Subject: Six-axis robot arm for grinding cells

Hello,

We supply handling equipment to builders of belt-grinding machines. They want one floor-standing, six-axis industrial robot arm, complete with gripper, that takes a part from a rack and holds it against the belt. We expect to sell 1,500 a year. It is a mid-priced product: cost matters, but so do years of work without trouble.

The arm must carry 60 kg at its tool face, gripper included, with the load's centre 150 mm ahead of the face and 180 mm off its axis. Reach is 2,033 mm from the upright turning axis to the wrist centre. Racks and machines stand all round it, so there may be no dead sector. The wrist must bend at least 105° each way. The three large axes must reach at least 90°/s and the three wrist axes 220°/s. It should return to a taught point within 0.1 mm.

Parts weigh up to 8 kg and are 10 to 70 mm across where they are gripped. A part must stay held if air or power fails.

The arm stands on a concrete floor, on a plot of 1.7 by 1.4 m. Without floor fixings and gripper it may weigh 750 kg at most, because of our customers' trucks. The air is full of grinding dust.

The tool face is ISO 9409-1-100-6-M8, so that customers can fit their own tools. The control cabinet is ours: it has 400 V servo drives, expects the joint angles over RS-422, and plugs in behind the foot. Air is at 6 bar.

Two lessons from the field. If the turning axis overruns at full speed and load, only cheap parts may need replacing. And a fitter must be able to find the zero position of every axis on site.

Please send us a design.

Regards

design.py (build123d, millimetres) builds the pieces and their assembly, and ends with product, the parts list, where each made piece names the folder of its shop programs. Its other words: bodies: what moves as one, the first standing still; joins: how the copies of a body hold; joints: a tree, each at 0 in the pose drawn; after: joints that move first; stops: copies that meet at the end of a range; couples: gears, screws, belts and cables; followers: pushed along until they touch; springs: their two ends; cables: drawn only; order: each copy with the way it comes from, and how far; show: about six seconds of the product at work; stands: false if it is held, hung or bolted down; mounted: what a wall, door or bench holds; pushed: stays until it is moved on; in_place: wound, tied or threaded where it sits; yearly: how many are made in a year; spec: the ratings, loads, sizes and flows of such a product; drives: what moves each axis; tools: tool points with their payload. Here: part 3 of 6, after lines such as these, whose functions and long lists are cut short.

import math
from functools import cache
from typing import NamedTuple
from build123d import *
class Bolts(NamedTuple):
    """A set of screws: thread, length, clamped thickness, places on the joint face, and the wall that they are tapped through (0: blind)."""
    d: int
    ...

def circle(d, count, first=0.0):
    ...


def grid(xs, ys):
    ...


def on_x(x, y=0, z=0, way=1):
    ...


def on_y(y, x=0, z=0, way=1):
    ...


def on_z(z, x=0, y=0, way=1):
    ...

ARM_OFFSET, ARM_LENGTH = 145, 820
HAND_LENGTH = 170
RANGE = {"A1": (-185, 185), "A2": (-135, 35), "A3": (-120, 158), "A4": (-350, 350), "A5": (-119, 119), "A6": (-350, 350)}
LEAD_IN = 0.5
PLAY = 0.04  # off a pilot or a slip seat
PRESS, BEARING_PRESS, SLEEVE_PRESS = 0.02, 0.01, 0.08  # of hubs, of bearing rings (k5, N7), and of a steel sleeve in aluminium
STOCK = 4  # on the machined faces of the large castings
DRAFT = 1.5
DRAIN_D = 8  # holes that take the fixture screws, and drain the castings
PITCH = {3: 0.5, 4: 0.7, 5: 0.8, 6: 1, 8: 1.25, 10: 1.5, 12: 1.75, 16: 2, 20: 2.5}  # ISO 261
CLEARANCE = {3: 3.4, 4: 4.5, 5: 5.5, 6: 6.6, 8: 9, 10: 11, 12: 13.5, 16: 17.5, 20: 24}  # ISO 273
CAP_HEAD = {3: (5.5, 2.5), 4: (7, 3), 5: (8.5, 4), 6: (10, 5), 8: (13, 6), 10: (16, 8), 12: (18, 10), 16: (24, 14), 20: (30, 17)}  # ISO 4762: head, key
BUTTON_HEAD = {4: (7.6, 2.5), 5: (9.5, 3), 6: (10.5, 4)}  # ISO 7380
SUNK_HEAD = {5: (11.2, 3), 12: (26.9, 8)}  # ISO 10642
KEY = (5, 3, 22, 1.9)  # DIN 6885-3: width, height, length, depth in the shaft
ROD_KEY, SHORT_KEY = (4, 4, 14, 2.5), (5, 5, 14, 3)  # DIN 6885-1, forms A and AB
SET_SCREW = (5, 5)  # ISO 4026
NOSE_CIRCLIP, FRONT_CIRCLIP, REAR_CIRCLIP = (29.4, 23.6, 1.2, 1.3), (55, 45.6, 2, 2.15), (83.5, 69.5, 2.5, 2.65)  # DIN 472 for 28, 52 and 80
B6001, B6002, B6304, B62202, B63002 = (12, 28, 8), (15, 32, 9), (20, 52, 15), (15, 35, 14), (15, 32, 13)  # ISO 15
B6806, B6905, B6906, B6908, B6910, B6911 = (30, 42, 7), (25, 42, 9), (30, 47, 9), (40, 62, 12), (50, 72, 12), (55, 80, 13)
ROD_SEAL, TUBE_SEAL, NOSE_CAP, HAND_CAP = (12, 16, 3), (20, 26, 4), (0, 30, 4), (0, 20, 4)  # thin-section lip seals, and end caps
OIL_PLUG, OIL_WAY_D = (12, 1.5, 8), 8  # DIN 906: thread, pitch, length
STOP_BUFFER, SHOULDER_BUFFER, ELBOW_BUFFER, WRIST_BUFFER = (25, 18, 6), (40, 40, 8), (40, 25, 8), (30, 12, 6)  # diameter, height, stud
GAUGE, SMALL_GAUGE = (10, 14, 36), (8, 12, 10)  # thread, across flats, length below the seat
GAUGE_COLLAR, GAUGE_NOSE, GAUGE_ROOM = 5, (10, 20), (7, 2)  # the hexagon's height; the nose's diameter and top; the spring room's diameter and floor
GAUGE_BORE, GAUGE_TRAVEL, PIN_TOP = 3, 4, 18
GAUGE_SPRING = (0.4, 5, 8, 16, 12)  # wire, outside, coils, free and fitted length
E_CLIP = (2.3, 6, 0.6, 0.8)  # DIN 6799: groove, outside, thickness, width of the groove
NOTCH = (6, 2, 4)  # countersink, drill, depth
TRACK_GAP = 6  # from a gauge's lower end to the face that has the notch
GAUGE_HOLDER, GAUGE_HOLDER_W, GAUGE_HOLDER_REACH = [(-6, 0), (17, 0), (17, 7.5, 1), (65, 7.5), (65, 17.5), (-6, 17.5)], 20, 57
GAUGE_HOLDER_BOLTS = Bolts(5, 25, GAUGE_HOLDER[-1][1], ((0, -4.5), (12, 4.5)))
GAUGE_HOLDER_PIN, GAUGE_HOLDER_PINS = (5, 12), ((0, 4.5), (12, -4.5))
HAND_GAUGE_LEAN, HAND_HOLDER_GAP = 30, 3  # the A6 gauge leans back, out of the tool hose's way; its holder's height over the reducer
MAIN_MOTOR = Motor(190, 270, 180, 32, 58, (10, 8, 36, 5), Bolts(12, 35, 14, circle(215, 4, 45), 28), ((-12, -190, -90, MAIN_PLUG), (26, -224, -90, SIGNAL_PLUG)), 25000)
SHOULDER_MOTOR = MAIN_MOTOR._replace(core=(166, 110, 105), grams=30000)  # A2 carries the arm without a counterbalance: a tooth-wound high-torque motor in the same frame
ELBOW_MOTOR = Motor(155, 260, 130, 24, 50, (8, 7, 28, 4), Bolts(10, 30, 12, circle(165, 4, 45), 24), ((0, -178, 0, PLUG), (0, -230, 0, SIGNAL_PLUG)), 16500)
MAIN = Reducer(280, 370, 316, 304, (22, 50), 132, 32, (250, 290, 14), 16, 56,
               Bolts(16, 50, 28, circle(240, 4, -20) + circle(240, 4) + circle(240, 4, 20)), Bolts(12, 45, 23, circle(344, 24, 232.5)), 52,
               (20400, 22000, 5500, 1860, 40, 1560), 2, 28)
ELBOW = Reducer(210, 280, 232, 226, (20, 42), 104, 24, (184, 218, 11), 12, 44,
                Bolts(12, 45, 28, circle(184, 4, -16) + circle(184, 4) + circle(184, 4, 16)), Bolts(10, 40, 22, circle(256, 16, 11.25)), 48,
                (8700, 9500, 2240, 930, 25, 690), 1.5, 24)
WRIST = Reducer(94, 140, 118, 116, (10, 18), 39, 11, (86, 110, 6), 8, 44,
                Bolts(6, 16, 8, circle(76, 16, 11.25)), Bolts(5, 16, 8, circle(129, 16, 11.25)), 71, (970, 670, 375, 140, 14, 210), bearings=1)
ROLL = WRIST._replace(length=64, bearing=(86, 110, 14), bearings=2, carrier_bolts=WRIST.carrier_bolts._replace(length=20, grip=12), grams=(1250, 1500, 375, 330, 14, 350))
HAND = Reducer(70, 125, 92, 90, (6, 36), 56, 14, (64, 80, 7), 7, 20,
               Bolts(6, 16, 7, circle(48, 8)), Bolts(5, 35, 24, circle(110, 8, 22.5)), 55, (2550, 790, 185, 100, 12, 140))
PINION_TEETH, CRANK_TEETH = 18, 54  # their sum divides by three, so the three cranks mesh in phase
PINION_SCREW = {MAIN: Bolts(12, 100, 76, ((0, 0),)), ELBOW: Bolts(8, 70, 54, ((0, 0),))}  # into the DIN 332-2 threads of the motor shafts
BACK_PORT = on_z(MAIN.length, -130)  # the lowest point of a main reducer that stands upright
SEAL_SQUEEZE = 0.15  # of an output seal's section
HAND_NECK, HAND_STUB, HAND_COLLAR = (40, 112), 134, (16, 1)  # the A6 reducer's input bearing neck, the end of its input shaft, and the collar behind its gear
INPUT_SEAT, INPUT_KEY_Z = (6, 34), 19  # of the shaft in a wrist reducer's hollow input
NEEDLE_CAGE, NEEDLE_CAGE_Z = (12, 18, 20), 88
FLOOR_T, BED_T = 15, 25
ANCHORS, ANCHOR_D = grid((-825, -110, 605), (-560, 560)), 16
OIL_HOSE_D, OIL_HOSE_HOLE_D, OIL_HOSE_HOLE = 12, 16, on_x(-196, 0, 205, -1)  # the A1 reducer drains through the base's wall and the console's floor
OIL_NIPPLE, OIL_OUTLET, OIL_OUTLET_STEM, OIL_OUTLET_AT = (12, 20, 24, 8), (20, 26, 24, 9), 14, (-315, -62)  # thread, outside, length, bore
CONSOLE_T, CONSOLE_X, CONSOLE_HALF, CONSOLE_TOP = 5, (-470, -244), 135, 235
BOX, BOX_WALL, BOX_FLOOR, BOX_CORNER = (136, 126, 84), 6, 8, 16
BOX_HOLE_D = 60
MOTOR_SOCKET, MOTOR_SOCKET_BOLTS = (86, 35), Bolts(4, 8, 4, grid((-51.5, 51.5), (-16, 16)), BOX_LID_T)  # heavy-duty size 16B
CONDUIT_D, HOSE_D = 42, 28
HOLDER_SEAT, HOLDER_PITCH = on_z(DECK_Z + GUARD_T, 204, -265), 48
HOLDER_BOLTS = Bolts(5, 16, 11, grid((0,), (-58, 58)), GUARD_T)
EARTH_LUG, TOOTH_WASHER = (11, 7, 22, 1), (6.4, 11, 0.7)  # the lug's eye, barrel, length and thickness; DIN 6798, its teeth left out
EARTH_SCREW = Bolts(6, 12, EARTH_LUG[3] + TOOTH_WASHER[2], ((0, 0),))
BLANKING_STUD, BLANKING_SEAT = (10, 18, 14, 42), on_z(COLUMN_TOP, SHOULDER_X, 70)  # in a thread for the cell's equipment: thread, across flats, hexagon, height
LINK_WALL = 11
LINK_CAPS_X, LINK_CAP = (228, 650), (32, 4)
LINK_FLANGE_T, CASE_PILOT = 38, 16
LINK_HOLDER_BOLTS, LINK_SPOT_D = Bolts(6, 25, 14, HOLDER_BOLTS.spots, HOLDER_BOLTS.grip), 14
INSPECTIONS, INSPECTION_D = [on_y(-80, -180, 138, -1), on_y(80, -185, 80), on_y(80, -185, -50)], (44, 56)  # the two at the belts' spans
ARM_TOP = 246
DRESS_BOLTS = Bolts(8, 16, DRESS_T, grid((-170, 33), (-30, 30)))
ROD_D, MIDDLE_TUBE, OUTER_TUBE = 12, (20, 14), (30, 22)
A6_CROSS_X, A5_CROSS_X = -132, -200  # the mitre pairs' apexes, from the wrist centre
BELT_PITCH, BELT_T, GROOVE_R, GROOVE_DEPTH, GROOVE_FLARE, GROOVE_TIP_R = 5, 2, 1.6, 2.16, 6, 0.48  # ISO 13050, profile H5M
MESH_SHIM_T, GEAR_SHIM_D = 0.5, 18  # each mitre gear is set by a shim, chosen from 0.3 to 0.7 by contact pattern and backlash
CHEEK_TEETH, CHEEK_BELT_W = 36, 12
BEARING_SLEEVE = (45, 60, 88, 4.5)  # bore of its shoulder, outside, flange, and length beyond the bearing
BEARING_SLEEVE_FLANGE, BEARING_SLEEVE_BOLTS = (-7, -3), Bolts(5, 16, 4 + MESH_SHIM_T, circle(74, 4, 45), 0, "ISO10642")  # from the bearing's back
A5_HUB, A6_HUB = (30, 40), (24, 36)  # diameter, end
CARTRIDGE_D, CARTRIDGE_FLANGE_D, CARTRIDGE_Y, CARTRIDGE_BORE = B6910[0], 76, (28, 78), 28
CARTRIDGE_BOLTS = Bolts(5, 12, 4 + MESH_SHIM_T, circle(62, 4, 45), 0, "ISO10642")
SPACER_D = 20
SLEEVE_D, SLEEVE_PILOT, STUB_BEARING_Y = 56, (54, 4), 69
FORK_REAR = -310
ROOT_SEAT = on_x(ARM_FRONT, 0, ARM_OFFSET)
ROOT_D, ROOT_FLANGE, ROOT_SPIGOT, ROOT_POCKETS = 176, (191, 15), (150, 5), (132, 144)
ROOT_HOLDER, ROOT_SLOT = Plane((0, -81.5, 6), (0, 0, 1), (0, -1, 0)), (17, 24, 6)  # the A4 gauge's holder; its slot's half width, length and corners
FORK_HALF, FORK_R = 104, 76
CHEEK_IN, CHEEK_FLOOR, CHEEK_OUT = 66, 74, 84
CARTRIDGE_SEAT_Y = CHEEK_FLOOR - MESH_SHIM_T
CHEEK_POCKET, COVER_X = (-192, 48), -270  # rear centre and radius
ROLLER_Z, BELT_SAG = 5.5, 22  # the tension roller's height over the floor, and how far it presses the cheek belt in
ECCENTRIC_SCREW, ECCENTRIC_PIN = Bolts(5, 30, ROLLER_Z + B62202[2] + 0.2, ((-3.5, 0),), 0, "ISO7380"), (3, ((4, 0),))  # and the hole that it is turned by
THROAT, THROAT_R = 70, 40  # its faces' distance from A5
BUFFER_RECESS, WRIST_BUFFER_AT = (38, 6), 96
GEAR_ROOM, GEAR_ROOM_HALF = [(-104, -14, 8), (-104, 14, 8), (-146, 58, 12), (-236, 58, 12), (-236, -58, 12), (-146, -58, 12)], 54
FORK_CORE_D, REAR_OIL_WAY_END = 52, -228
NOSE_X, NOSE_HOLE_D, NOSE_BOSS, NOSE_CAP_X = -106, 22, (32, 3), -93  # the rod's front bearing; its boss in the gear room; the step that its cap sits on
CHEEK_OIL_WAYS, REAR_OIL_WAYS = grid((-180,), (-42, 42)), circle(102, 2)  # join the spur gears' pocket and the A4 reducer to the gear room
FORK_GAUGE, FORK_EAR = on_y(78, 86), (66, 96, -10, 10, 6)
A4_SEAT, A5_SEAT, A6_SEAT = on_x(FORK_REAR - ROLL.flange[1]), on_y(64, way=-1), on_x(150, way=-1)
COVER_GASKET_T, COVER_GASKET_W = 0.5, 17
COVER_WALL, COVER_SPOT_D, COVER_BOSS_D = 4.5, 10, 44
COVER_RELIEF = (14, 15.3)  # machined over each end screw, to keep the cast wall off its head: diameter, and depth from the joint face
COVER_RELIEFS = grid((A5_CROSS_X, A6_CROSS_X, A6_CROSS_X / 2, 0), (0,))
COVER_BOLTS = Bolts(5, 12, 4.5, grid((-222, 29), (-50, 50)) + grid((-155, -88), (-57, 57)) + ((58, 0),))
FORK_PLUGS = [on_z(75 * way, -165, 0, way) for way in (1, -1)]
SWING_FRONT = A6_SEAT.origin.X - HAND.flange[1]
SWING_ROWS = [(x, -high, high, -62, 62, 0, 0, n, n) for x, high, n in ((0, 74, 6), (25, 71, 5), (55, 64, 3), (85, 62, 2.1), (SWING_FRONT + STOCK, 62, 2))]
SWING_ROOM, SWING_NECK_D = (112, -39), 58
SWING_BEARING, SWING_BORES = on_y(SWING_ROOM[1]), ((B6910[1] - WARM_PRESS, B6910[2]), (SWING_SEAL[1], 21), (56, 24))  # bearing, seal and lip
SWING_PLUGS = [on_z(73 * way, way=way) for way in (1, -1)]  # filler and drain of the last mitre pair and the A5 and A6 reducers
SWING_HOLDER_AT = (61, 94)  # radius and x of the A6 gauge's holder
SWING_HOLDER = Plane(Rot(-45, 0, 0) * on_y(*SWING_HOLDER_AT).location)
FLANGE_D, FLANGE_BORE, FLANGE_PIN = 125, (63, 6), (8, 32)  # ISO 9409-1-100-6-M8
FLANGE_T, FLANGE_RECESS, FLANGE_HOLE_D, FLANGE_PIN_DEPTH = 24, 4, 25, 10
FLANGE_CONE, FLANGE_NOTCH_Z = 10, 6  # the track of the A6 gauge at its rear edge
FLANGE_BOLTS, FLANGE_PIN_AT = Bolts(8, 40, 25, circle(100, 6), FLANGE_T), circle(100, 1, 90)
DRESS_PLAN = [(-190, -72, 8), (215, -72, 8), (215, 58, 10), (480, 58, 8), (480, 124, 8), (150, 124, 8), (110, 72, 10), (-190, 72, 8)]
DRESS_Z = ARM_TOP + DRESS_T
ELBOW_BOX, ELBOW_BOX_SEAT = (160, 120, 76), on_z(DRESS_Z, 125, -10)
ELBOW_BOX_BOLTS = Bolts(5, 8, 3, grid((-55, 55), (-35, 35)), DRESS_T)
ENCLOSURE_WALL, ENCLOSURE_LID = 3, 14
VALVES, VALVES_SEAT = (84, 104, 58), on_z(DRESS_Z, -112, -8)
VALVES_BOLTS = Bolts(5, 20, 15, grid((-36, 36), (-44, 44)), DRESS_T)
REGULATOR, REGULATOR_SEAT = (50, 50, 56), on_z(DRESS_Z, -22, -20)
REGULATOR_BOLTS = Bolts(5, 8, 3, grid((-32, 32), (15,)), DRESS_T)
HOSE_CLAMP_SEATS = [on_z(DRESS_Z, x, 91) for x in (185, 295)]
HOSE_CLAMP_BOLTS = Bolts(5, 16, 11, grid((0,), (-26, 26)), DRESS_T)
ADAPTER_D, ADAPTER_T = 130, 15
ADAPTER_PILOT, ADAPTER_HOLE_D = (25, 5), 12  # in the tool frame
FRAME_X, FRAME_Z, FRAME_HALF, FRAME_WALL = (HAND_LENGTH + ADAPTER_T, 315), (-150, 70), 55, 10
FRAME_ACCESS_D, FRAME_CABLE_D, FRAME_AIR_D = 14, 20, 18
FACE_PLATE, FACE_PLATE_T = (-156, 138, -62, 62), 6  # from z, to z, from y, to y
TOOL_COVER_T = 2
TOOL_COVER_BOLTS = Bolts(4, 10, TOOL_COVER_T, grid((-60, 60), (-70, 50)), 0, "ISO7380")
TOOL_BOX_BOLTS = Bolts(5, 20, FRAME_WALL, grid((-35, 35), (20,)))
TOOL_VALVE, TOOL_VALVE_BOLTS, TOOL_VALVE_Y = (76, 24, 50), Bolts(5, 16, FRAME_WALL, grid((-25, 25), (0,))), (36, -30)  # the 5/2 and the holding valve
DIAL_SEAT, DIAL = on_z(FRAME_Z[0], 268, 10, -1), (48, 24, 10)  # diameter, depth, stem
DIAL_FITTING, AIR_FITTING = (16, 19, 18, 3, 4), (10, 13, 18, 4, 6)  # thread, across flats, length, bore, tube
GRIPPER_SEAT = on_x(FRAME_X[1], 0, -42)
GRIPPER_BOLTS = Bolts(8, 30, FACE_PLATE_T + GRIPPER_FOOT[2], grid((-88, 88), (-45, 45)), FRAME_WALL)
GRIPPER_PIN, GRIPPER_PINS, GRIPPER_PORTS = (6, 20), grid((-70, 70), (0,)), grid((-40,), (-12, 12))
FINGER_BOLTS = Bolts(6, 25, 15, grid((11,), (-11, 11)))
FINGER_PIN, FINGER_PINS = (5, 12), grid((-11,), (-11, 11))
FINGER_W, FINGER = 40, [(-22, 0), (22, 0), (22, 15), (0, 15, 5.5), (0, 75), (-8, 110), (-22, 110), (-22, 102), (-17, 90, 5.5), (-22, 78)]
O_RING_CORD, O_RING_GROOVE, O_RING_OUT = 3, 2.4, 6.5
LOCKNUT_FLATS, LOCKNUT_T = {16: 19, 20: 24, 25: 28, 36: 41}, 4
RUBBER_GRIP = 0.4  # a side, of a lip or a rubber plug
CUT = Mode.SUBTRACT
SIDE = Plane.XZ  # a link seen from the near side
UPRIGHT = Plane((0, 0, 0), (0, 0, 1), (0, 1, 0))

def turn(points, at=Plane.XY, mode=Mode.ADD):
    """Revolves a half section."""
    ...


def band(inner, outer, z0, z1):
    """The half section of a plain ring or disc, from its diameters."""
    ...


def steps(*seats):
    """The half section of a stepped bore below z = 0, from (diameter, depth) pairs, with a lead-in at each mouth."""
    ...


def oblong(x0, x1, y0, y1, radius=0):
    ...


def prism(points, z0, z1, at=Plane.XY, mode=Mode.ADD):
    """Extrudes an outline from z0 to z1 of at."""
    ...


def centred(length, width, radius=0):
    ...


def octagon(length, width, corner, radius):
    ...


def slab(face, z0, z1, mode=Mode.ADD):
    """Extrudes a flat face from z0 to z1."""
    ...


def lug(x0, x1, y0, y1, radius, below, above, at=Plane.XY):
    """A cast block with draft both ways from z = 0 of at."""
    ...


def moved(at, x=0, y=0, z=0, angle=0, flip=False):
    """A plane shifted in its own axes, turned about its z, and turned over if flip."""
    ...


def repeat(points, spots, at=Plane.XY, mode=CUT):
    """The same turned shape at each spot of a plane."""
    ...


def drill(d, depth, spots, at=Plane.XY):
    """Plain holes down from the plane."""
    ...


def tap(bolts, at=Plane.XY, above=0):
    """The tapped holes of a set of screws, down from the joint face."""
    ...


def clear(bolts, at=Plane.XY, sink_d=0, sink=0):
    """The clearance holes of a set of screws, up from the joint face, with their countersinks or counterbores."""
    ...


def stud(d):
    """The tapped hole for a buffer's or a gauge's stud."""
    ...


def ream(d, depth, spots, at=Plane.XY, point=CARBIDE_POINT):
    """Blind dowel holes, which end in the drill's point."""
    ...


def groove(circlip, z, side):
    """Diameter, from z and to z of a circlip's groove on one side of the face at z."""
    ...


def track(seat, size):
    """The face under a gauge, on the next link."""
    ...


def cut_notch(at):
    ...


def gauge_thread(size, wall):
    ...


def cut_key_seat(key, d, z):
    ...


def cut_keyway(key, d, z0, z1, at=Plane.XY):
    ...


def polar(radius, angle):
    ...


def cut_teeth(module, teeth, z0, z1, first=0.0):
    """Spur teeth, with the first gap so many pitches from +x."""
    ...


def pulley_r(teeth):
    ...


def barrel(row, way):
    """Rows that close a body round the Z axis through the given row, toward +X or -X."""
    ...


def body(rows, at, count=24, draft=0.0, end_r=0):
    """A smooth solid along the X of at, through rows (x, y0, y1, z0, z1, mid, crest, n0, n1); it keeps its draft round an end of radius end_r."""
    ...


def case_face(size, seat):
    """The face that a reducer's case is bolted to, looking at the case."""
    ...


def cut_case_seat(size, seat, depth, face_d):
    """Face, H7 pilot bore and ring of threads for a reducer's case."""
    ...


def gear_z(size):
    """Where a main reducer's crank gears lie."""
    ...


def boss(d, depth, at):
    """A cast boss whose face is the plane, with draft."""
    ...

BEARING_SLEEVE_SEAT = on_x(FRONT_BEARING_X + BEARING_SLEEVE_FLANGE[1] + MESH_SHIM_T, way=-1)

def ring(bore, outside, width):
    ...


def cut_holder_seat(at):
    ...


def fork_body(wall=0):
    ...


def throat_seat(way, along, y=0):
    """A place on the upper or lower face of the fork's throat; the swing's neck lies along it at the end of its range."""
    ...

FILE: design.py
def throat_plan(reach=150):
    top, nose = throat_seat(1, reach).origin, -THROAT / math.sin(math.radians(RANGE["A5"][1]))
    return [(top.Z, -top.Z), (top.Z, top.Z), (top.X, top.Z), (nose, 0, THROAT_R), (top.X, -top.Z)]


def cheek_pocket(less=0):
    with BuildSketch() as sketch:
        with Locations((CHEEK_POCKET[0] / 2, 0)):
            SlotCenterToCenter(-CHEEK_POCKET[0], 2 * (CHEEK_POCKET[1] - less))
    return sketch.face()


CROSS_AXES = [Plane((x, 0, 0), (0, 0, 1), (0, way, 0)) for x, way in ((A5_CROSS_X, 1), (A6_CROSS_X, -1), (0, -1))]  # the three bevel shafts
IDLER_AXIS, STUB_AXIS = Plane((A6_CROSS_X / 2, 0, 0), (0, 0, 1), (0, -1, 0)), Plane((0, 0, 0), (0, 0, 1), (0, 1, 0))
ROLLER_SEAT = on_y(CHEEK_FLOOR, A5_CROSS_X / 2, BELT_SAG - pulley_r(CHEEK_TEETH) - BELT_T - B62202[1] / 2)
WRIST_BUFFER_SEATS = [throat_seat(way, WRIST_BUFFER_AT).offset(-BUFFER_RECESS[1]) for way in (1, -1)]
HELD_GAUGE = on_z(GAUGE_HOLDER_BOLTS.grip, GAUGE_HOLDER_REACH)
A4_NOTCH = Plane(Pos(-ARM_LENGTH, 0, -ARM_OFFSET) * ROOT_SEAT.location * ROOT_HOLDER.location * track(HELD_GAUGE, SMALL_GAUGE).location)
A5_NOTCH = track(FORK_GAUGE, SMALL_GAUGE)
FLANGE_FALL = math.tan(math.radians(HAND_GAUGE_LEAN))
HAND_GAUGE = Plane(Pos(HAND_LENGTH - FLANGE_T + FLANGE_NOTCH_Z - SWING_HOLDER_AT[1], 0, FLANGE_D / 2 - (FLANGE_CONE - FLANGE_NOTCH_Z) * FLANGE_FALL - SWING_HOLDER_AT[0])
                   * Rot(0, -HAND_GAUGE_LEAN, 0) * Pos(0, 0, SMALL_GAUGE[2] + TRACK_GAP))
A6_NOTCH = Plane(on_x(HAND_LENGTH - FLANGE_T).location.inverse() * SWING_HOLDER.location * track(HAND_GAUGE, SMALL_GAUGE).location)


def fork_ear():
    return lug(*FORK_EAR, 0, FORK_GAUGE.origin.Y - CHEEK_IN, on_y(CHEEK_IN))


@cache
def fork_room():
    with BuildPart() as part:
        prism(GEAR_ROOM, -GEAR_ROOM_HALF, GEAR_ROOM_HALF, SIDE)
        fillet(part.edges().filter_by(Axis.Y, reverse=True), 6)
        turn([(0, 0), (NOSE_BOSS[0] / 2, 0), (NOSE_BOSS[0] / 2 + 10, 15), (0, 15)], on_x(NOSE_X - NOSE_BOSS[1]), CUT)
        prism(throat_plan(), -CHEEK_IN, CHEEK_IN, SIDE)
        for seat in WRIST_BUFFER_SEATS:
            turn([(0, 0), (BUFFER_RECESS[0] / 2, 0, 2), (BUFFER_RECESS[0] / 2, 2 * BUFFER_RECESS[1]), (0, 2 * BUFFER_RECESS[1])], seat)
        turn(band(0, WRIST.face_d + 1, -5, 2), A5_SEAT, CUT)
        pocket, hole, floor = ROLL.pilot_d / 2 - 3, FORK_CORE_D / 2, BEARING_SLEEVE_SEAT.origin.X - STOCK
        turn([(0, FORK_REAR - 45), (pocket, FORK_REAR - 40), (pocket, floor, 3), (hole, floor, 3), (hole, A5_CROSS_X), (0, A5_CROSS_X)], on_x(0))
    return part.part


def make_fork():
    floor = BEARING_SLEEVE_SEAT.origin.X
    with BuildPart() as part:
        add([fork_body(), fork_ear()])
        add(fork_room(), mode=CUT)
        for way in (1, -1):
            prism(oblong(COVER_X, 100, -100, 100), CHEEK_OUT, FORK_HALF + 5, on_y(0, way=way), CUT)
            extrude(on_y(way * CHEEK_FLOOR, way=way) * cheek_pocket(), CHEEK_OUT - CHEEK_FLOOR, mode=CUT)
            tap(COVER_BOLTS, on_y(way * CHEEK_OUT, way=way))
        cut_case_seat(ROLL, A4_SEAT, floor - FORK_REAR, ROOT_D)
        turn(steps((BEARING_SLEEVE[1], REAR_OIL_WAY_END - floor)), BEARING_SLEEVE_SEAT, CUT)
        tap(BEARING_SLEEVE_BOLTS, BEARING_SLEEVE_SEAT)
        drill(OIL_WAY_D, REAR_OIL_WAY_END - floor, REAR_OIL_WAYS, BEARING_SLEEVE_SEAT)
        drill(OIL_WAY_D, CHEEK_FLOOR - GEAR_ROOM_HALF + 1, CHEEK_OIL_WAYS, on_y(-CHEEK_FLOOR, way=-1))
        turn(band(0, B6001[1], NOSE_X, -THROAT), on_x(0), CUT)
        turn(band(0, *groove(NOSE_CIRCLIP, NOSE_X + B6001[2], 1)), on_x(0), CUT)
        turn(band(0, NOSE_CAP[1], NOSE_CAP_X, -THROAT), on_x(0), CUT)
        drill(NOSE_HOLE_D, 6, [(0, 0)], on_x(NOSE_X))
        for axis, through in zip(CROSS_AXES, (0, 0, CARTRIDGE_SEAT_Y - CHEEK_IN)):
            turn(band(0, CARTRIDGE_FLANGE_D + 1, CARTRIDGE_SEAT_Y, CHEEK_FLOOR), axis, CUT)
            turn(steps((CARTRIDGE_D, CARTRIDGE_SEAT_Y - CARTRIDGE_Y[0])), axis.offset(CARTRIDGE_SEAT_Y), CUT)
            tap(CARTRIDGE_BOLTS._replace(through=through), axis.offset(CARTRIDGE_SEAT_Y))
        turn(steps((SPACER_D, CHEEK_FLOOR - CHEEK_IN + 1)), IDLER_AXIS.offset(CHEEK_FLOOR), CUT)
        tap(ECCENTRIC_SCREW, ROLLER_SEAT)
        turn(steps((SLEEVE_D, 15)), STUB_AXIS.offset(CHEEK_FLOOR), CUT)
        turn(band(0, WRIST.face_d + 2, 0, 3), A5_SEAT, CUT)
        clear(WRIST.carrier_bolts, moved(A5_SEAT, flip=True), 11, 3)
        for seat in WRIST_BUFFER_SEATS:
            tap(stud(WRIST_BUFFER[2]), seat)
        tap(gauge_thread(SMALL_GAUGE, FORK_GAUGE.origin.Y - CHEEK_IN), FORK_GAUGE)
        cut_notch(A4_NOTCH)
        for seat in FORK_PLUGS:
            drill(OIL_PLUG[0], 24, [(0, 0)], seat.offset(3))
    return part.part


def cover_skin(stock=0):
    """The fork's own skin beyond a cheek."""
    start, edge = CHEEK_OUT + COVER_GASKET_T, COVER_X + 1
    with BuildPart() as part:
        add(fork_body())
        prism([(edge - stock / 10, start - stock), (100, start - stock), (100, start + 20), (edge + 2, start + 20)], -100, 100, mode=Mode.INTERSECT)
        boss(COVER_BOSS_D, 3, on_y(FORK_HALF + 1, A6_CROSS_X / 2))
    return part.part


def cover_room():
    """The room for the gears or the belt."""
    with BuildPart() as part:
        add(fork_body(COVER_WALL))
        loft([on_y(y) * cheek_pocket(less) for y, less in ((CHEEK_FLOOR, 0.5), (CHEEK_OUT - 1.5, -0.1), (FORK_HALF, 0.9))], ruled=True, mode=Mode.INTERSECT)
    return part.part


def make_cheek_cover():
    with BuildPart() as part:
        add(cover_skin())
        add(cover_room(), mode=CUT)
        drill(*COVER_RELIEF, COVER_RELIEFS, on_y(CHEEK_OUT + COVER_GASKET_T, way=-1))
        clear(COVER_BOLTS, on_y(CHEEK_OUT), COVER_SPOT_D, 15)
    return part.part


def make_cheek_gasket():
    with BuildPart() as part:
        extrude(cheek_pocket(-COVER_GASKET_W), COVER_GASKET_T)
        extrude(cheek_pocket(), COVER_GASKET_T, mode=CUT)
        clear(COVER_BOLTS)
    return part.part


def swing_body():
    with BuildPart() as part:
        add(body(barrel(SWING_ROWS[0], -1) + SWING_ROWS, SIDE, 22, DRAFT, SWING_ROWS[-1][2]))
        prism([(-8, 0), (30, 0), (30, 10), (-28, 10)], -30, 30, Plane(SWING_HOLDER.location * SIDE.location), CUT)  # the flat for the gauge's holder
    return part.part


@cache
def swing_room():
    (d, floor), hole, pocket = SWING_ROOM, SWING_BORES[-1][0] / 2 - 3, HAND.pilot_d / 2 - 3
    with BuildPart() as part:
        turn([(0, -90), (hole - 1, -90), (hole, floor - SWING_BORES[1][1]), (B6910[1] / 2 - 3, floor), (d / 2, floor, 6), (d / 2, 60), (d / 2 - 1, 90), (0, 90)], UPRIGHT)
        turn([(0, 30), (SWING_NECK_D / 2, 30), (SWING_NECK_D / 2, 97), (pocket, 97, 3), (pocket, SWING_FRONT + 35), (0, SWING_FRONT + 39)], on_x(0))
    return part.part


def make_swing_housing():
    with BuildPart() as part:
        add(swing_body())
        add(swing_room(), mode=CUT)
        turn(band(0, WRIST.flange_d + 10, 0, WRIST.flange[1]), A5_SEAT, CUT)
        for size, seat in ((WRIST, A5_SEAT), (HAND, A6_SEAT)):
            cut_case_seat(size, seat, size.length - size.flange[1] + 1, size.flange_d + 2)
        turn(steps(*SWING_BORES), SWING_BEARING, CUT)
        for seat in SWING_PLUGS:
            drill(OIL_PLUG[0], 24, [(0, 0)], seat.offset(3))
        cut_holder_seat(SWING_HOLDER)
        cut_notch(A5_NOTCH)
    return part.part


def flange_sections():
    r, pilot, (bore, depth) = FLANGE_D / 2, HAND.face_d / 2, FLANGE_BORE
    inner = [(pilot + LEAD_IN, 0), (pilot, LEAD_IN), (pilot, FLANGE_RECESS), (FLANGE_HOLE_D / 2, FLANGE_RECESS), (FLANGE_HOLE_D / 2, FLANGE_T - depth),
             (bore / 2, FLANGE_T - depth), (bore / 2, FLANGE_T - LEAD_IN), (bore / 2 + LEAD_IN, FLANGE_T)]
    return [(r - FLANGE_CONE * FLANGE_FALL, 0), (r, FLANGE_CONE), (r, FLANGE_T - 1), (r - 1, FLANGE_T)], inner


def make_tool_flange():
    outer, inner = flange_sections()
    with BuildPart() as part:
        turn(outer + inner[::-1])
        clear(HAND.carrier_bolts, on_z(FLANGE_RECESS), 11, 8)
        tap(FLANGE_BOLTS, on_z(FLANGE_T))
        drill(FLANGE_PIN[0], FLANGE_T, FLANGE_PIN_AT, on_z(FLANGE_T))
        cut_notch(A6_NOTCH)
    return part.part


def stud_section(d, flats, length, collar):
    """A thread with its relief, and the hexagon over it; a plain stem makes up the length."""
    r, root, thread_length = d / 2, d / 2 - 0.8 * PITCH[d], stud(d).length
    return [*[(root, -length)] * (length > thread_length), (root, -thread_length), (r, r - root - thread_length), (r, -2 * PITCH[d]), (root, -2 * PITCH[d]), (root, 0),
            (flats, 0), (flats, collar)]


def from_hexagon(flats, points):
    with BuildPart() as part:
        with BuildSketch():
            RegularPolygon(flats / 2, 6, major_radius=False)
        extrude(amount=max(abs(z) for _, z in points), both=True)
        turn(points, mode=Mode.INTERSECT)
    return part.part


def blanking_section():
    d, flats, collar, high = BLANKING_STUD
    nose = flats / 2 - 1
    return stud_section(d, flats, stud(d).length, collar) + [(nose, collar), (nose, high - nose), (nose / 2, high)]


def make_blanking_stud():
    outer = blanking_section()
    return from_hexagon(BLANKING_STUD[1], [(0, outer[0][1]), *outer, (0, outer[-1][1])])


def gauge_section(size):
    nose, top = GAUGE_NOSE[0] / 2, GAUGE_NOSE[1]
    return stud_section(*size, GAUGE_COLLAR) + [(nose, GAUGE_COLLAR), (nose, top - LEAD_IN), (nose - LEAD_IN, top)]


def gauge(size):
    (room, floor), bore = GAUGE_ROOM, GAUGE_BORE / 2
    return from_hexagon(size[1], gauge_section(size) + [(room / 2, GAUGE_NOSE[1]), (room / 2, floor), (bore, floor), (bore, -size[2])])


def make_zero_gauge():
    return gauge(GAUGE)


def make_wrist_gauge():
    return gauge(SMALL_GAUGE)


def pin_clips(size):
    """The undersides of a gauge pin's two clips: one under the gauge, one on the spring."""
    return -size[2] - E_CLIP[2], GAUGE_ROOM[1] + GAUGE_SPRING[4]


def pin_grooves(size):
    lower, upper = pin_clips(size)
    return [groove(E_CLIP, lower, 1), groove(E_CLIP, upper + E_CLIP[2], -1)]


def pin_section(size):
    r, point_r, tip = (GAUGE_BORE - PLAY) / 2, NOTCH[1] / 2, GAUGE_TRAVEL - size[2] - TRACK_GAP - (NOTCH[0] - NOTCH[1]) / 2
    return [(point_r, tip), (r, tip + r - point_r), (r, PIN_TOP)]


def gauge_pin(size):
    outer = pin_section(size)
    with BuildPart() as part:
        turn([(0, outer[0][1]), *outer, (0, PIN_TOP)])
        for d, *span in pin_grooves(size):
            turn(band(d, GAUGE_BORE, *span), mode=CUT)
    return part.part


def make_zero_pin():
    return gauge_pin(GAUGE)


def make_wrist_pin():
    return gauge_pin(SMALL_GAUGE)


def make_gauge_spring():
    wire, outside, _, _, fitted = GAUGE_SPRING
    return ring(outside - 2 * wire, outside, fitted)


def gauge_holder(side_view, seat):
    high = GAUGE_HOLDER_BOLTS.grip
    with BuildPart() as part:
        prism(side_view, -GAUGE_HOLDER_W / 2, GAUGE_HOLDER_W / 2, SIDE)
        clear(GAUGE_HOLDER_BOLTS)
        drill(GAUGE_HOLDER_PIN[0], high, GAUGE_HOLDER_PINS, on_z(high))
        tap(gauge_thread(SMALL_GAUGE, SMALL_GAUGE[2]), seat)
    return part.part


def make_gauge_holder():
    return gauge_holder(GAUGE_HOLDER, HELD_GAUGE)


def leaning_holder_outline():
    (heel, toe), half, thick = GAUGE_HOLDER[:2], SMALL_GAUGE[0], SMALL_GAUGE[2]
    low, front, back = ((p.X, p.Z) for p in map(HAND_GAUGE.from_local_coords, ((half, 0, -thick), (half, 0, 0), (-half, 0, 0))))
    chin = low[0] - (low[1] - HAND_HOLDER_GAP) / FLANGE_FALL
    return [heel, toe, (toe[0], HAND_HOLDER_GAP, 1), (chin, HAND_HOLDER_GAP), low, front, (*back, 1), (30, GAUGE_HOLDER_BOLTS.grip), GAUGE_HOLDER[-1]]


def make_leaning_holder():
    return gauge_holder(leaning_holder_outline(), HAND_GAUGE)


# ---------------------------------------------------------------- elbow equipment and tool

DRESS_THREADS = [(ELBOW_BOX_BOLTS, ELBOW_BOX_SEAT), (VALVES_BOLTS, VALVES_SEAT), (REGULATOR_BOLTS, REGULATOR_SEAT), *((HOSE_CLAMP_BOLTS, seat) for seat in HOSE_CLAMP_SEATS)]


def make_dress_plate():
    with BuildPart() as part:
        prism(DRESS_PLAN, ARM_TOP, DRESS_Z)
        clear(DRESS_BOLTS, on_z(ARM_TOP))
        for bolts, seat in DRESS_THREADS:
            tap(bolts, seat)
    return part.part


def adapter_sections():
    r, pilot, back = ADAPTER_D / 2, (FLANGE_BORE[0] - PLAY) / 2, 1 - FLANGE_BORE[1]
    nose, front = (ADAPTER_PILOT[0] - PLAY) / 2, ADAPTER_T + ADAPTER_PILOT[1]
    outer = [(pilot - 1, back), (pilot, back + 1), (pilot, 0), (r - 1, 0), (r, 1), (r, ADAPTER_T - 1), (r - 1, ADAPTER_T),
             (nose, ADAPTER_T), (nose, front - 1), (nose - 1, front)]
    return outer, [(ADAPTER_HOLE_D / 2, back), (ADAPTER_HOLE_D / 2, front)]


def make_adapter():
    outer, inner = adapter_sections()
    with BuildPart() as part:
        turn(outer + inner[::-1])
        clear(FLANGE_BOLTS)
        drill(FLANGE_PIN[0], ADAPTER_T, FLANGE_PIN_AT, on_z(ADAPTER_T))
    return part.part


FRAME_MID = sum(FRAME_X) / 2, sum(FRAME_Z) / 2
FRAME_SIZE = FRAME_X[1] - FRAME_X[0], FRAME_Z[1] - FRAME_Z[0]
FRAME_ENDS = [Plane((FRAME_MID[0], FRAME_HALF * way, FRAME_MID[1]), (-way, 0, 0), (0, way, 0)) for way in (-1, 1)]
FRAME_ROOF, FRAME_FLOOR = on_z(FRAME_Z[1], FRAME_MID[0], way=-1), on_z(FRAME_Z[0] + FRAME_WALL, FRAME_MID[0], way=-1)
TOOL_VALVE_SEATS = [moved(FRAME_FLOOR, y=-y) for y in TOOL_VALVE_Y]


def make_tool_frame():
    (w, h), t = FRAME_SIZE, FRAME_WALL
    with BuildPart() as part:
        prism(centred(w, h), -2 * FRAME_HALF, 0, FRAME_ENDS[0])
        prism(centred(w - 2 * t, h - 2 * t), -2 * FRAME_HALF, 0, FRAME_ENDS[0], CUT)
        clear(FLANGE_BOLTS, on_x(HAND_LENGTH))
        drill(FRAME_ACCESS_D, t, FLANGE_BOLTS.spots, on_x(FRAME_X[1]))
        drill(ADAPTER_PILOT[0], t, [(0, 0)], on_x(FRAME_X[0] + t))
        drill(FLANGE_PIN[0], t, FLANGE_PIN_AT, on_x(FRAME_X[0] + t))
        drill(FRAME_AIR_D, t, GRIPPER_PORTS, GRIPPER_SEAT)
        drill(GRIPPER_PIN[0], t, GRIPPER_PINS, GRIPPER_SEAT)
        tap(GRIPPER_BOLTS, GRIPPER_SEAT)
        clear(TOOL_BOX_BOLTS, FRAME_ROOF)
        drill(FRAME_CABLE_D, t, [(0, 0)], FRAME_ROOF.offset(t))
        for seat in TOOL_VALVE_SEATS:
            clear(TOOL_VALVE_BOLTS, seat)
        drill(DIAL_FITTING[0], t, [(0, 0)], DIAL_SEAT)
        for end in FRAME_ENDS:
            tap(TOOL_COVER_BOLTS, end)
    return part.part


def make_face_plate():
    z0, z1, y0, y1 = FACE_PLATE
    with BuildPart() as part:
        prism(oblong(z0 - GRIPPER_SEAT.origin.Z, z1 - GRIPPER_SEAT.origin.Z, y0, y1, 2), 0, FACE_PLATE_T)
        clear(GRIPPER_BOLTS)
        drill(CLEARANCE[GRIPPER_PIN[0]], FACE_PLATE_T, GRIPPER_PINS, on_z(FACE_PLATE_T))
        drill(FRAME_AIR_D, FACE_PLATE_T, GRIPPER_PORTS, on_z(FACE_PLATE_T))
    return part.part


def make_tool_cover():
    with BuildPart() as part:
        prism(centred(*FRAME_SIZE, 2), 0, TOOL_COVER_T)
        clear(TOOL_COVER_BOLTS)
    return part.part


def make_finger():
    with BuildPart() as part:
        prism(FINGER, -FINGER_W / 2, FINGER_W / 2, SIDE)
        clear(FINGER_BOLTS)
        ream(FINGER_PIN[0], FINGER_PIN[1] / 2 + 2, FINGER_PINS, on_z(0, way=-1))
    return part.part


# ---------------------------------------------------------------- standard parts

def hexagon(flats, z0, z1, mode=Mode.ADD):
    prism(circle(flats / math.cos(math.pi / 6), 6), z0, z1, mode=mode)

@cache
def screw_shape(head, d, length):
    r, tip = d / 2, min(0.12 * d, 0.6)
    shank = [(0, -length), (r - tip, -length), (r, tip - length)]
    with BuildPart() as part:
        if head == "ISO4762":
            (across, key), top = CAP_HEAD[d], d
            turn(shank + [(r, 0), (across / 2, 0), (across / 2, 0.9 * d), (across / 2 - 0.09 * d, d), (0, d)])
        elif head == "ISO7380":
            (across, key), top = BUTTON_HEAD[d], 0.55 * d
            turn(shank + [(r, 0), (across / 2, 0), (across / 2, 0.08 * d), (0.45 * across, 0.22 * d), (0.4 * d, top), (0, top)])
        elif head == "ISO10642":
            (across, key), top = SUNK_HEAD[d], 0
            turn(shank + [(r, r - across / 2), (across / 2, 0), (0, 0)])
        else:
            turn(shank + [(r, 0), (0, 0)])
            hexagon(1.5 * d, 0, 0.625 * d)
        if head != "ISO4017":
            hexagon(key, top - 0.45 * d, top, CUT)
    return part.part


def make_screw(bolts):
    return screw_shape(bolts.head, bolts.d, bolts.length)


def make_set_screw():
    d, length = SET_SCREW
    with BuildPart() as part:
        turn([(0, -length), (0.35 * d, -length), (d / 2, 0.15 * d - length), (d / 2, 0), (0, 0)])
        hexagon(d / 2, -0.4 * d, 0, CUT)
    return part.part


def make_lock_nut_m5():
    with BuildPart() as part:  # ISO 7040
        hexagon(8, 0, 4.7)
        turn([(0, 4.7), (3.75, 4.7), (3.2, 6.2), (0, 6.2)])
        turn(band(0, 5, 0, 6.2), mode=CUT)
    return part.part


@cache
def make_circlip(size, gap):
    """Its eyes or lugs are left out"""
    inner, outer = sorted(size[:2])
    with BuildPart() as part:
        add(ring(inner, outer, size[2]))
        prism(oblong(0, outer, -gap / 2, gap / 2), 0, size[2], mode=CUT)
    return part.part


def make_shaft_seal(shaft, seat, width):
    """Drawn at its free sizes."""
    return edged_ring(max(shaft - 2 * RUBBER_GRIP, 0), seat + 0.25, width)


@cache
def make_key(key):
    with BuildPart() as part:
        with BuildSketch():
            SlotOverall(key[2], key[0])
            if key == SHORT_KEY:
                Rectangle(key[2] / 2, key[0], align=(Align.MIN, Align.CENTER))
        extrude(amount=key[1])
    return part.part


def make_dowel(d, length):
    with BuildPart() as part:
        turn(band(0, d, 0, length))
        chamfer(part.edges().filter_by(GeomType.CIRCLE), d / 10)
    return part.part


@cache
def edged_ring(bore, outside, width):
    with BuildPart() as part:
        turn(band(bore, outside, 0, width))
        chamfer(part.edges().filter_by(GeomType.CIRCLE), 0.4)
    return part.part


def raceway(bearing, play=0):
    """The half section of a ball bearing's row of balls, which is drawn as one ring"""
    bore, outside, width = bearing
    return [((bore + outside) / 4 + x, width / 2 + z) for x, z in circle(0.24 * (outside - bore) + play, 8, 22.5)]


def make_inner_ring(bearing):
    bore, outside, width = bearing
    with BuildPart() as part:
        add(edged_ring(bore - BEARING_PRESS, bore + 0.32 * (outside - bore), width))
        turn(raceway(bearing, 0.1), mode=CUT)
    return part.part


def make_outer_ring(bearing):
    bore, outside, width = bearing
    with BuildPart() as part:
        add(edged_ring(bore + 0.32 * (outside - bore) + 0.1, outside + BEARING_PRESS, width))
        turn(raceway(bearing))
    return part.part


def make_o_ring(bore, cord):
    with BuildPart() as part:
        Torus((bore + cord) / 2, cord / 2)
    return part.part


def make_anchor():
    with BuildPart() as part:
        turn([(0, -FLOOR_T), (ANCHOR_D / 2, -FLOOR_T), (ANCHOR_D / 2, 0), (15, 0), (15, 3), (ANCHOR_D / 2, 3), (ANCHOR_D / 2, 24), (0, 26)])  # cut off at the floor
        hexagon(1.5 * ANCHOR_D, 3, 17)
    return part.part


def make_buffer(size):
    d, high, thread = size
    with BuildPart() as part:
        turn([(0, -stud(thread).length), (thread / 2, -stud(thread).length), (thread / 2, 0), (d / 2, 0), (d / 2, high / 4), (0.42 * d, high, high / 4), (0, high)])
    return part.part


def make_oil_plug():
    with BuildPart() as part:
        turn(band(0, OIL_PLUG[0], -OIL_PLUG[2], 0))
        hexagon(6, -4, 0, CUT)
    return part.part


def make_inspection_cap():
    r = INSPECTION_D[0] / 2 + RUBBER_GRIP
    with BuildPart() as part:
        turn([(0, 0), (r - 3, 0), (r - 3, -6), (r, -6), (r, 0), (r + 5, 0), (r + 4, 3), (0, 4)])
    return part.part


def make_link_cap():
    (d, high), r, barb = LINK_CAP, DRAIN_D / 2 - 0.05, -LINK_WALL - 0.3
    with BuildPart() as part:
        turn([(0, barb - 3), (r - 0.5, barb - 3), (r + 0.55, barb), (r, barb), (r, 0), (d / 2, 0), (d / 2 - 1.5 * high, high, 2 * high), (0, high)])
        prism(centred(4, d), barb - 3, 0, mode=CUT)
    return part.part


def belt_outline(teeth, centres, sag, off):
    """The line so far off the pulleys' teeth; a tension roller presses the middle of one span in by sag."""
    r, middle, reach = pulley_r(teeth) + off, centres / 2, pulley_r(teeth) + BELT_T + B62202[1] / 2
    with BuildSketch() as sketch:
        if sag:
            roller = Vector(middle, reach - sag)
            normal = Vector(polar(1, math.atan2(roller.Y, roller.X) + math.acos(reach / roller.length)))
            with BuildLine():
                Line((middle, -r), (0, -r))
                ThreePointArc((0, -r), (-r, 0), normal * r)
                span = Line(normal * r, roller - normal * (reach - r))
                TangentArc(span @ 1, (middle, r - sag), tangent=span % 1)
                mirror(about=Plane.YZ.offset(middle))
            make_face()
        else:
            with Locations((middle, 0)):
                SlotCenterToCenter(centres, 2 * r)
    return sketch.sketch


def make_belt(teeth, centres, width, sag=0):
    """A toothed belt from z = 0 to its width, round the origin and a pulley on +x; its teeth are left out"""
    with BuildPart() as part:
        slab(belt_outline(teeth, centres, sag, BELT_T), 0, width)
        slab(belt_outline(teeth, centres, sag, 0), 0, width, CUT)
    return part.part


# ---------------------------------------------------------------- servomotors

def along(motor, *shares):
    """Places along a motor, as shares of its length behind the flange."""
    return [-round(share * motor.length) for share in shares]


def motor_bearing(motor):
    return motor.shaft + PLAY, round(2.2 * motor.shaft), motor.shaft // 2


def motor_bearing_z(motor):
    front, rear = along(motor, 0.1, 0.6)
    return front, rear - motor_bearing(motor)[2]


def motor_bore(motor):
    return round(0.8 * motor.side)


def motor_core(motor):
    """Stator and rotor across, and the rear and the front end of their stack."""
    rear, front = along(motor, 0.52, 0.18)
    stator, rotor, length = motor.core or (motor_bore(motor), motor.side / 2, front - rear)
    return stator, rotor, (rear + front - length) / 2, (rear + front + length) / 2


def motor_sockets(motor):
    """The shoulders of the two sockets, looking toward their plugs, each with its plug's sizes."""
    return [(Plane((x, (motor.side + plug[0]) / 2 + 3, z), (0, 1, 0), (math.cos(math.radians(a)), 0, math.sin(math.radians(a)))).offset(plug[0] / 2), plug)
            for x, z, a, plug in motor.sockets]


def motor_key_z(motor):
    return motor.shaft_length - motor.key[2] / 2 - 5


def make_motor_housing(motor):
    (wall, end), side, bolts = along(motor, 0.1, 0.6), motor.side, motor.bolts
    with BuildPart() as part:
        prism(centred(side, side, side / 7), -bolts.grip, 0)
        prism(octagon(side, side, side / 5, 4), end, -bolts.grip)
        turn([(0, 0), ((motor.spigot - PLAY) / 2, 0), ((motor.spigot - PLAY) / 2, 3), (motor.spigot / 2 - 1, 4), (0, 4)])
        clear(bolts, on_z(0, way=-1), CAP_HEAD[bolts.d][0] + 6, motor.length)
        if motor.shift:
            with BuildSketch():
                with Locations(*bolts.spots):
                    SlotCenterToCenter(2 * motor.shift, CLEARANCE[bolts.d] + 0.2)
            extrude(amount=-bolts.grip, mode=CUT)
        turn(band(0, motor_core(motor)[0], end, wall), mode=CUT)
        turn(band(0, motor_bearing(motor)[1], wall, wall + motor_bearing(motor)[2]), mode=CUT)
        turn(band(0, motor.shaft + 1, wall, 4), mode=CUT)
    return part.part


def make_motor_cap(motor):
    (start, wall, step, floor, end), side = along(motor, 0.6, 0.68, 0.84, 0.97, 1), motor.side
    with BuildPart() as part:
        prism(octagon(side, side, 0.36 * side, 8), end, start)
        chamfer(part.edges().group_by(Axis.Z)[0], 6)
        (head, key), spots = CAP_HEAD[5], circle(0.66 * side, 4, 45)
        repeat(band(head, head + 3, end, end + 5), spots)  # the sunk heads of its tie screws
        with BuildSketch(on_z(end)):
            with Locations(*spots):
                RegularPolygon(key / 2, 6, major_radius=False)
        extrude(amount=3, mode=CUT)
        for socket, (d, _, thread_d, _) in motor_sockets(motor):
            prism(oblong(-d / 2 - 6, d / 2 - 1, 1 - d / 2, d / 2 - 1, 5), 1 - d, 0, socket)
            turn(band(0, thread_d, 0, 10), socket)
        turn(band(0, motor_bearing(motor)[1], motor_bearing_z(motor)[1], start), mode=CUT)
        turn(band(0, motor.shaft + 4, wall, start), mode=CUT)
        turn(band(0, motor_bore(motor), step, wall), mode=CUT)
        turn(band(0, side / 2, floor, step), mode=CUT)
    return part.part


def make_stator(motor):
    outside, rotor, *stack = motor_core(motor)
    bore = rotor + 1
    with BuildPart() as part:
        turn(band(bore, outside, *stack))
        turn([(x, z, 4) for x, z in band(bore + 4, outside - 6, *along(motor, 0.58, 0.12))])  # the windings' ends
    return part.part


def rotor_thread(motor):
    return {MAIN_MOTOR: PINION_SCREW[MAIN], SHOULDER_MOTOR: PINION_SCREW[MAIN], ELBOW_MOTOR: PINION_SCREW[ELBOW]}.get(motor)


def make_rotor(motor):
    tail, rear, front = along(motor, 0.95, 0.6, 0.1)
    with BuildPart() as part:
        turn(band(0, motor.shaft, tail, motor.shaft_length))
        chamfer(part.edges().group_by(Axis.Z)[-1], LEAD_IN)
        turn(band(0, motor.shaft + 6, rear + 0.05, front - 0.05))
        turn(band(0, *motor_core(motor)[1:]))
        cut_key_seat(motor.key, motor.shaft, motor_key_z(motor))
        if screw := rotor_thread(motor):
            drill(screw.d, screw.thread_depth, screw.spots, on_z(motor.shaft_length))
    return part.part


def make_motor_bearing(motor):
    return ring(*motor_bearing(motor))


def make_brake(motor):
    (a, b, c), r, bore = along(motor, 0.84, 0.8, 0.68), motor_bore(motor) / 2, motor.shaft / 2 + 0.5
    with BuildPart() as part:
        turn([(bore, a), (r - 6, a), (r - 6, b), (r, b), (r, c), (bore, c)])
    return part.part


def make_resolver(motor):
    with BuildPart() as part:
        turn(band(motor.shaft + 1, motor.side / 2, *along(motor, 0.94, 0.86)))
    return part.part


def make_plug(size):
    d, length, thread, _ = size
    with BuildPart() as part:
        turn([(thread / 2, 0), (d / 2, 0), (d / 2, 18), (d / 2 - 2, 20), (d / 2 - 2, length - 12), (d / 2 - 5, length), (0, length), (0, 12), (thread / 2, 12)])
    return part.part


# ---------------------------------------------------------------- cycloidal reducers; lobes, pins and rollers are left out

def disc_room(size):
    """Where the two discs run, behind the first main bearing."""
    start = size.nose + size.bearing[2]
    return start, start + 2 * size.disc + 3


def throw(size):
    return 1.5 if size.module else 0.5


def main_bearing_z(size):
    return (size.nose, disc_room(size)[1])[:size.bearings]


def disc_spans(size):
    """Eccentricity, from z and to z of each disc."""
    z0, z1 = disc_room(size)
    return (throw(size), z0 + 1, z0 + 1 + size.disc), (-throw(size), z1 - 1 - size.disc, z1 - 1)


def case_ends(size):
    """Where the case begins, and the inside of its back wall."""
    return size.flange[0] if size is HAND else (size.nose + 5) // 4, size.length - round(size.length / 15)


def crank_spots(size):
    return circle(size.module * (PINION_TEETH + CRANK_TEETH), 3) if size.module else ()


def crank_sizes(size):
    """Diameters of a crankshaft's journals and cams."""
    return 16 * size.module, 22 * size.module


def posts(size):
    """Diameter and places of the posts that join the carrier's halves."""
    return (size.face_d / 5, circle(0.6 * size.face_d, 3, 60)) if size.module else (10, circle(0.7 * size.face_d, 6, 30))


def input_d(size):
    return size.hole_d - 4 if size in (ROLL, WRIST) else ROD_D


def oil_ports(size):
    """Filler and drain in the rim of a main reducer's case."""
    return [on_y(way * size.flange_d / 2, 0, sum(size.flange) / 2, way) for way in (1, -1) if size.module]


def make_case(size):
    (bore, outside, _), (z0, z1), (f0, f1), (start, wall) = size.bearing, disc_room(size), size.flange, case_ends(size)
    pilot, rim, pins = (size.pilot_d - PLAY) / 2, size.flange_d / 2, (bore + 3 * outside) / 8
    with BuildPart() as part:
        turn([(outside / 2, start), (pilot, start), *([(pilot, f0)] if f0 > start else []), (rim - 1, f0), (rim, f0 + 1), (rim, f1), (pilot, f1), (pilot, f1 + CASE_PILOT - 1),
              (size.body_d / 2, f1 + CASE_PILOT), (size.body_d / 2, size.length), (0, size.length), (0, wall),
              *[(outside / 2, wall), (outside / 2, z1)] * (wall > z1), (pins, z1), (pins, z0), (outside / 2, z0)])
        clear(size.case_bolts, case_face(size, Plane.XY), CAP_HEAD[size.case_bolts.d][0] + 1.5, f1 - f0 - size.case_bolts.grip)
        for port in oil_ports(size):
            drill(OIL_PLUG[0], OIL_PLUG[2] + 3, [(0, 0)], port)
        if size is MAIN:
            drill(OIL_PLUG[0], size.length - wall, [(0, 0)], BACK_PORT)
        if size is HAND:
            turn(band(0, HAND_NECK[0], wall, HAND_NECK[1]))
            turn(band(0, NEEDLE_CAGE[1] + PLAY, -PLAY, NEEDLE_CAGE[2] + PLAY), on_z(NEEDLE_CAGE_Z), CUT)
        if not size.module:
            turn(band(0, input_d(size) + 0.1, wall, HAND_STUB), mode=CUT)
            drill(OIL_WAY_D, size.length - wall, circle(0.7 * size.face_d, 2), on_z(size.length))  # it shares its housing's oil
    return part.part


def make_carrier(size, motor=None):
    (bore, _, width), (z0, z1), r, hole = size.bearing, disc_room(size), (size.face_d - PLAY) / 2, size.hole_d / 2
    race, (post, spots) = bore / 2 - 0.03, posts(size)
    with BuildPart() as part:
        turn([(hole, 0), (r - LEAD_IN, 0), (r, LEAD_IN), (r, size.nose - 0.05), (race, size.nose - 0.05), (race, z0), (hole, z0)])
        repeat(band(0, post, z0, z1 if size.bearings == 2 else z1 - 0.5), spots, mode=Mode.ADD)
        if size.bearings == 2:
            turn([(hole, z1), (race, z1), (race, z1 + width + 0.05), (race + 3, z1 + width + 0.05), (race + 3, z1 + width + 1.5), (hole, z1 + width + 1.5)])
        drill(size.carrier_bolts.d, size.carrier_bolts.thread_depth, size.carrier_bolts.spots, on_z(0, way=-1))
        if motor:
            repeat(band(0, crank_sizes(size)[0] + 0.06, size.nose - 1, size.length), crank_spots(size))
            turn(band(motor.spigot + 2 * O_RING_OUT - 4, motor.spigot + 2 * O_RING_OUT + 4, 0, O_RING_GROOVE), mode=CUT)
        if size is WRIST:
            turn(steps((SLEEVE_PILOT[0], SLEEVE_PILOT[1] + LEAD_IN)), on_z(0, way=-1), CUT)
    return part.part


def make_main_bearing(size):
    return ring(*size.bearing)


def make_output_seal(size):
    return ring(size.face_d - SEAL_SQUEEZE * (size.bearing[1] - size.face_d), size.bearing[1], 7)


def make_disc(size, which):
    (shift, z0, z1), (bore, outside, _), (post, spots) = disc_spans(size)[which], size.bearing, posts(size)
    with BuildPart() as part:
        turn(band(0, (bore + 3 * outside) / 4 - 2 * throw(size) - 0.2, z0, z1), on_z(0, shift))
        repeat(band(0, post + 2 * throw(size), z0, z1), spots, on_z(0, shift))
        turn(band(0, size.hole_d + 3.2, z0, z1), mode=CUT)
        if size.module:
            repeat(band(0, crank_sizes(size)[1] + 2 * throw(size) + 0.2, z0, z1), crank_spots(size))
    return part.part


def add_cams(size, d):
    z0, z1 = disc_room(size)
    turn(band(0, d, z0 + 0.05, (z0 + z1) / 2), on_z(0, throw(size)))
    turn(band(0, d, (z0 + z1) / 2, z1 - 0.05), on_z(0, -throw(size)))


def make_crank(size):
    journal, cam = crank_sizes(size)
    with BuildPart() as part:
        turn(band(0, size.module * (CRANK_TEETH + 2), *gear_z(size)))
        cut_teeth(size.module, CRANK_TEETH, *gear_z(size), 0.5)
        turn(band(0, journal, size.nose, case_ends(size)[1] - 1))
        add_cams(size, cam)
    return part.part


def make_hollow_input(size):
    start, floor = INPUT_SEAT
    with BuildPart() as part:
        turn(band(0, input_d(size), start, size.length))
        add_cams(size, size.hole_d + 2)
        turn(steps((OUTER_TUBE[0] - PRESS, floor - start), (TUBE_SEAL[1], size.length)), on_z(start, way=-1), CUT)
        cut_keyway(KEY, OUTER_TUBE[0], start, floor - 3)
    return part.part


def make_hand_input():
    with BuildPart() as part:
        turn(band(0, ROD_D, HAND.nose, HAND_STUB))
        turn(band(0, HAND_COLLAR[0], -HAND_COLLAR[1], 0), on_z(A6_SEAT.origin.X - A6_HUB[1] - MESH_SHIM_T))
        add_cams(HAND, HAND.hole_d + 2)
        cut_key_seat(ROD_KEY, ROD_D, HAND_STUB - 10)
    return part.part


# ---------------------------------------------------------------- connectors, fittings, valves and gripper

def make_motor_socket():
    with BuildPart() as part:
        prism(centred(113, 43, 4), 0, MOTOR_SOCKET_BOLTS.grip)
        prism(centred(93, 43, 5), 0, 28)
        prism(centred(80, 30, 2), -18, 0)
        prism(centred(85, 35, 2), 14, 28, mode=CUT)
        repeat(band(0, 4, 14, 25), grid(range(-33, 34, 11), (-11, -4, 4, 11)), mode=Mode.ADD)
        clear(MOTOR_SOCKET_BOLTS)
    return part.part


def make_gland(thread, outside, length, bore, mouth=0):
    """A threaded socket or cable fitting; a conduit enters its mouth."""
    with BuildPart() as part:
        turn([(0, -8), (thread / 2, -8), (thread / 2, 0), (outside / 2 - 1, 0), (outside / 2 - 1, length - 3), (outside / 2 - 3, length), (0, length)])
        hexagon(outside, 0, 7)
        if bore:
            turn(band(0, bore, -8, length), mode=CUT)
        if mouth:
            turn(band(0, mouth + 0.5, 10, length), mode=CUT)
    return part.part


@cache
def make_locknut(thread):
    with BuildPart() as part:
        prism(circle(LOCKNUT_FLATS[thread] / math.cos(math.pi / 6), 6, 30), -LOCKNUT_T, 0)
        drill(thread, LOCKNUT_T, [(0, 0)])
    return part.part


def make_grommet(leads):
    """A split cable entry with a hole at each (diameter, x, y)."""
    r = BOX_HOLE_D / 2 + RUBBER_GRIP
    with BuildPart() as part:
        turn([(0, -CONSOLE_T), (r - 1, -CONSOLE_T), (r, 1 - CONSOLE_T), (r, BOX_FLOOR), (r + 4, BOX_FLOOR), (r + 4, BOX_FLOOR + 2), (0, BOX_FLOOR + 2)])
        for d, x, y in leads:
            drill(d, BOX_FLOOR + CONSOLE_T + 2, [(x, y)], on_z(BOX_FLOOR + 2))
    return part.part


def make_earth_lug():
    eye, barrel_d, length, t = EARTH_LUG
    with BuildPart() as part:
        turn(band(0, eye, 0, t))
        prism(oblong(0, length - 5, -barrel_d / 2, barrel_d / 2), 0, t)
        turn(band(0, barrel_d - 0.4, length - 10, length), on_x(0, 0, barrel_d / 2))
        clear(EARTH_SCREW)
    return part.part


def make_angle_fitting(thread, outside, edge, high, reach, mouth, conduit):
    with BuildPart() as part:
        turn([(0, -8), (thread / 2, -8), (thread / 2, 0), (outside / 2, 0), (outside / 2, high + outside / 2, edge), (0, high + outside / 2)])
        turn(band(0, mouth, 0, reach), on_x(0, 0, high))
        turn(band(0, conduit + 0.5, -conduit / 5, reach), on_x(0, 0, high), CUT)
        turn(band(0, thread - 4, -8, high), mode=CUT)
    return part.part


def make_oil_outlet():
    """Its stem goes through the console's floor, and takes the drain plug from below."""
    with BuildPart() as part:
        add(make_gland(*OIL_OUTLET, OIL_HOSE_D))
        turn(band(OIL_OUTLET[3], OIL_OUTLET[0], -OIL_OUTLET_STEM, 0))
        drill(OIL_PLUG[0], OIL_PLUG[2] + 3, [(0, 0)], on_z(-OIL_OUTLET_STEM, way=-1))
    return part.part


def holder_height(d):
    return d / 2 + 12


def make_holder(d, places, bolts):
    """A conduit holder with one bore along x at each place."""
    half, foot, high = max(places) + d / 2 + 5, bolts.spots[1][1] + 7, holder_height(d)
    with BuildPart() as part:
        prism(centred(30, 2 * foot, 4), 0, bolts.grip)
        prism([(-half, 0), (half, 0), (half, high + d / 2 + 5, d / 2), (-half, high + d / 2 + 5, d / 2)], -15, 15, Plane.YZ)
        drill(d + 0.5, 30, [(y, high) for y in places], Plane.YZ.offset(15))
        clear(bolts)
    return part.part


def make_conduit_holder():
    return make_holder(CONDUIT_D, (-HOLDER_PITCH / 2, HOLDER_PITCH / 2), HOLDER_BOLTS)


def make_link_holder():
    with BuildPart() as part:
        add(make_conduit_holder())
        tap(LINK_HOLDER_BOLTS, on_z(0, way=-1))
    return part.part


def lid_screws(size):
    return Bolts(4, 20, ENCLOSURE_LID - 4, grid((7 - size[0] / 2, size[0] / 2 - 7), (7 - size[1] / 2, size[1] / 2 - 7)))


def enclosure_room(size, z0, z1):
    """It leaves a post in each corner for the lid's screws."""
    x, y, post = size[0] / 2 - ENCLOSURE_WALL, size[1] / 2 - ENCLOSURE_WALL, 9
    corner = [(x, y - post, 1), (x - post, y - post, 5), (x - post, y, 1)]
    prism([(u * a, v * b, r) for u, v in ((1, 1), (-1, 1), (-1, -1), (1, -1)) for a, b, r in corner[::u * v]], z0, z1, mode=CUT)


def make_enclosure(size, seat, holes):
    """A junction box, drilled at (diameter, plane) in the frame that seat is given in."""
    top, screws = size[2] - ENCLOSURE_LID, lid_screws(size)
    with BuildPart() as part:
        prism(centred(*size[:2], 6), 0, top)
        enclosure_room(size, ENCLOSURE_WALL, top)
        drill(screws.d, screws.thread_depth, screws.spots, on_z(top))
        for d, at in holes:
            drill(d, ENCLOSURE_WALL + 1, [(0, 0)], Plane(seat.location.inverse() * at.location))
    return part.part
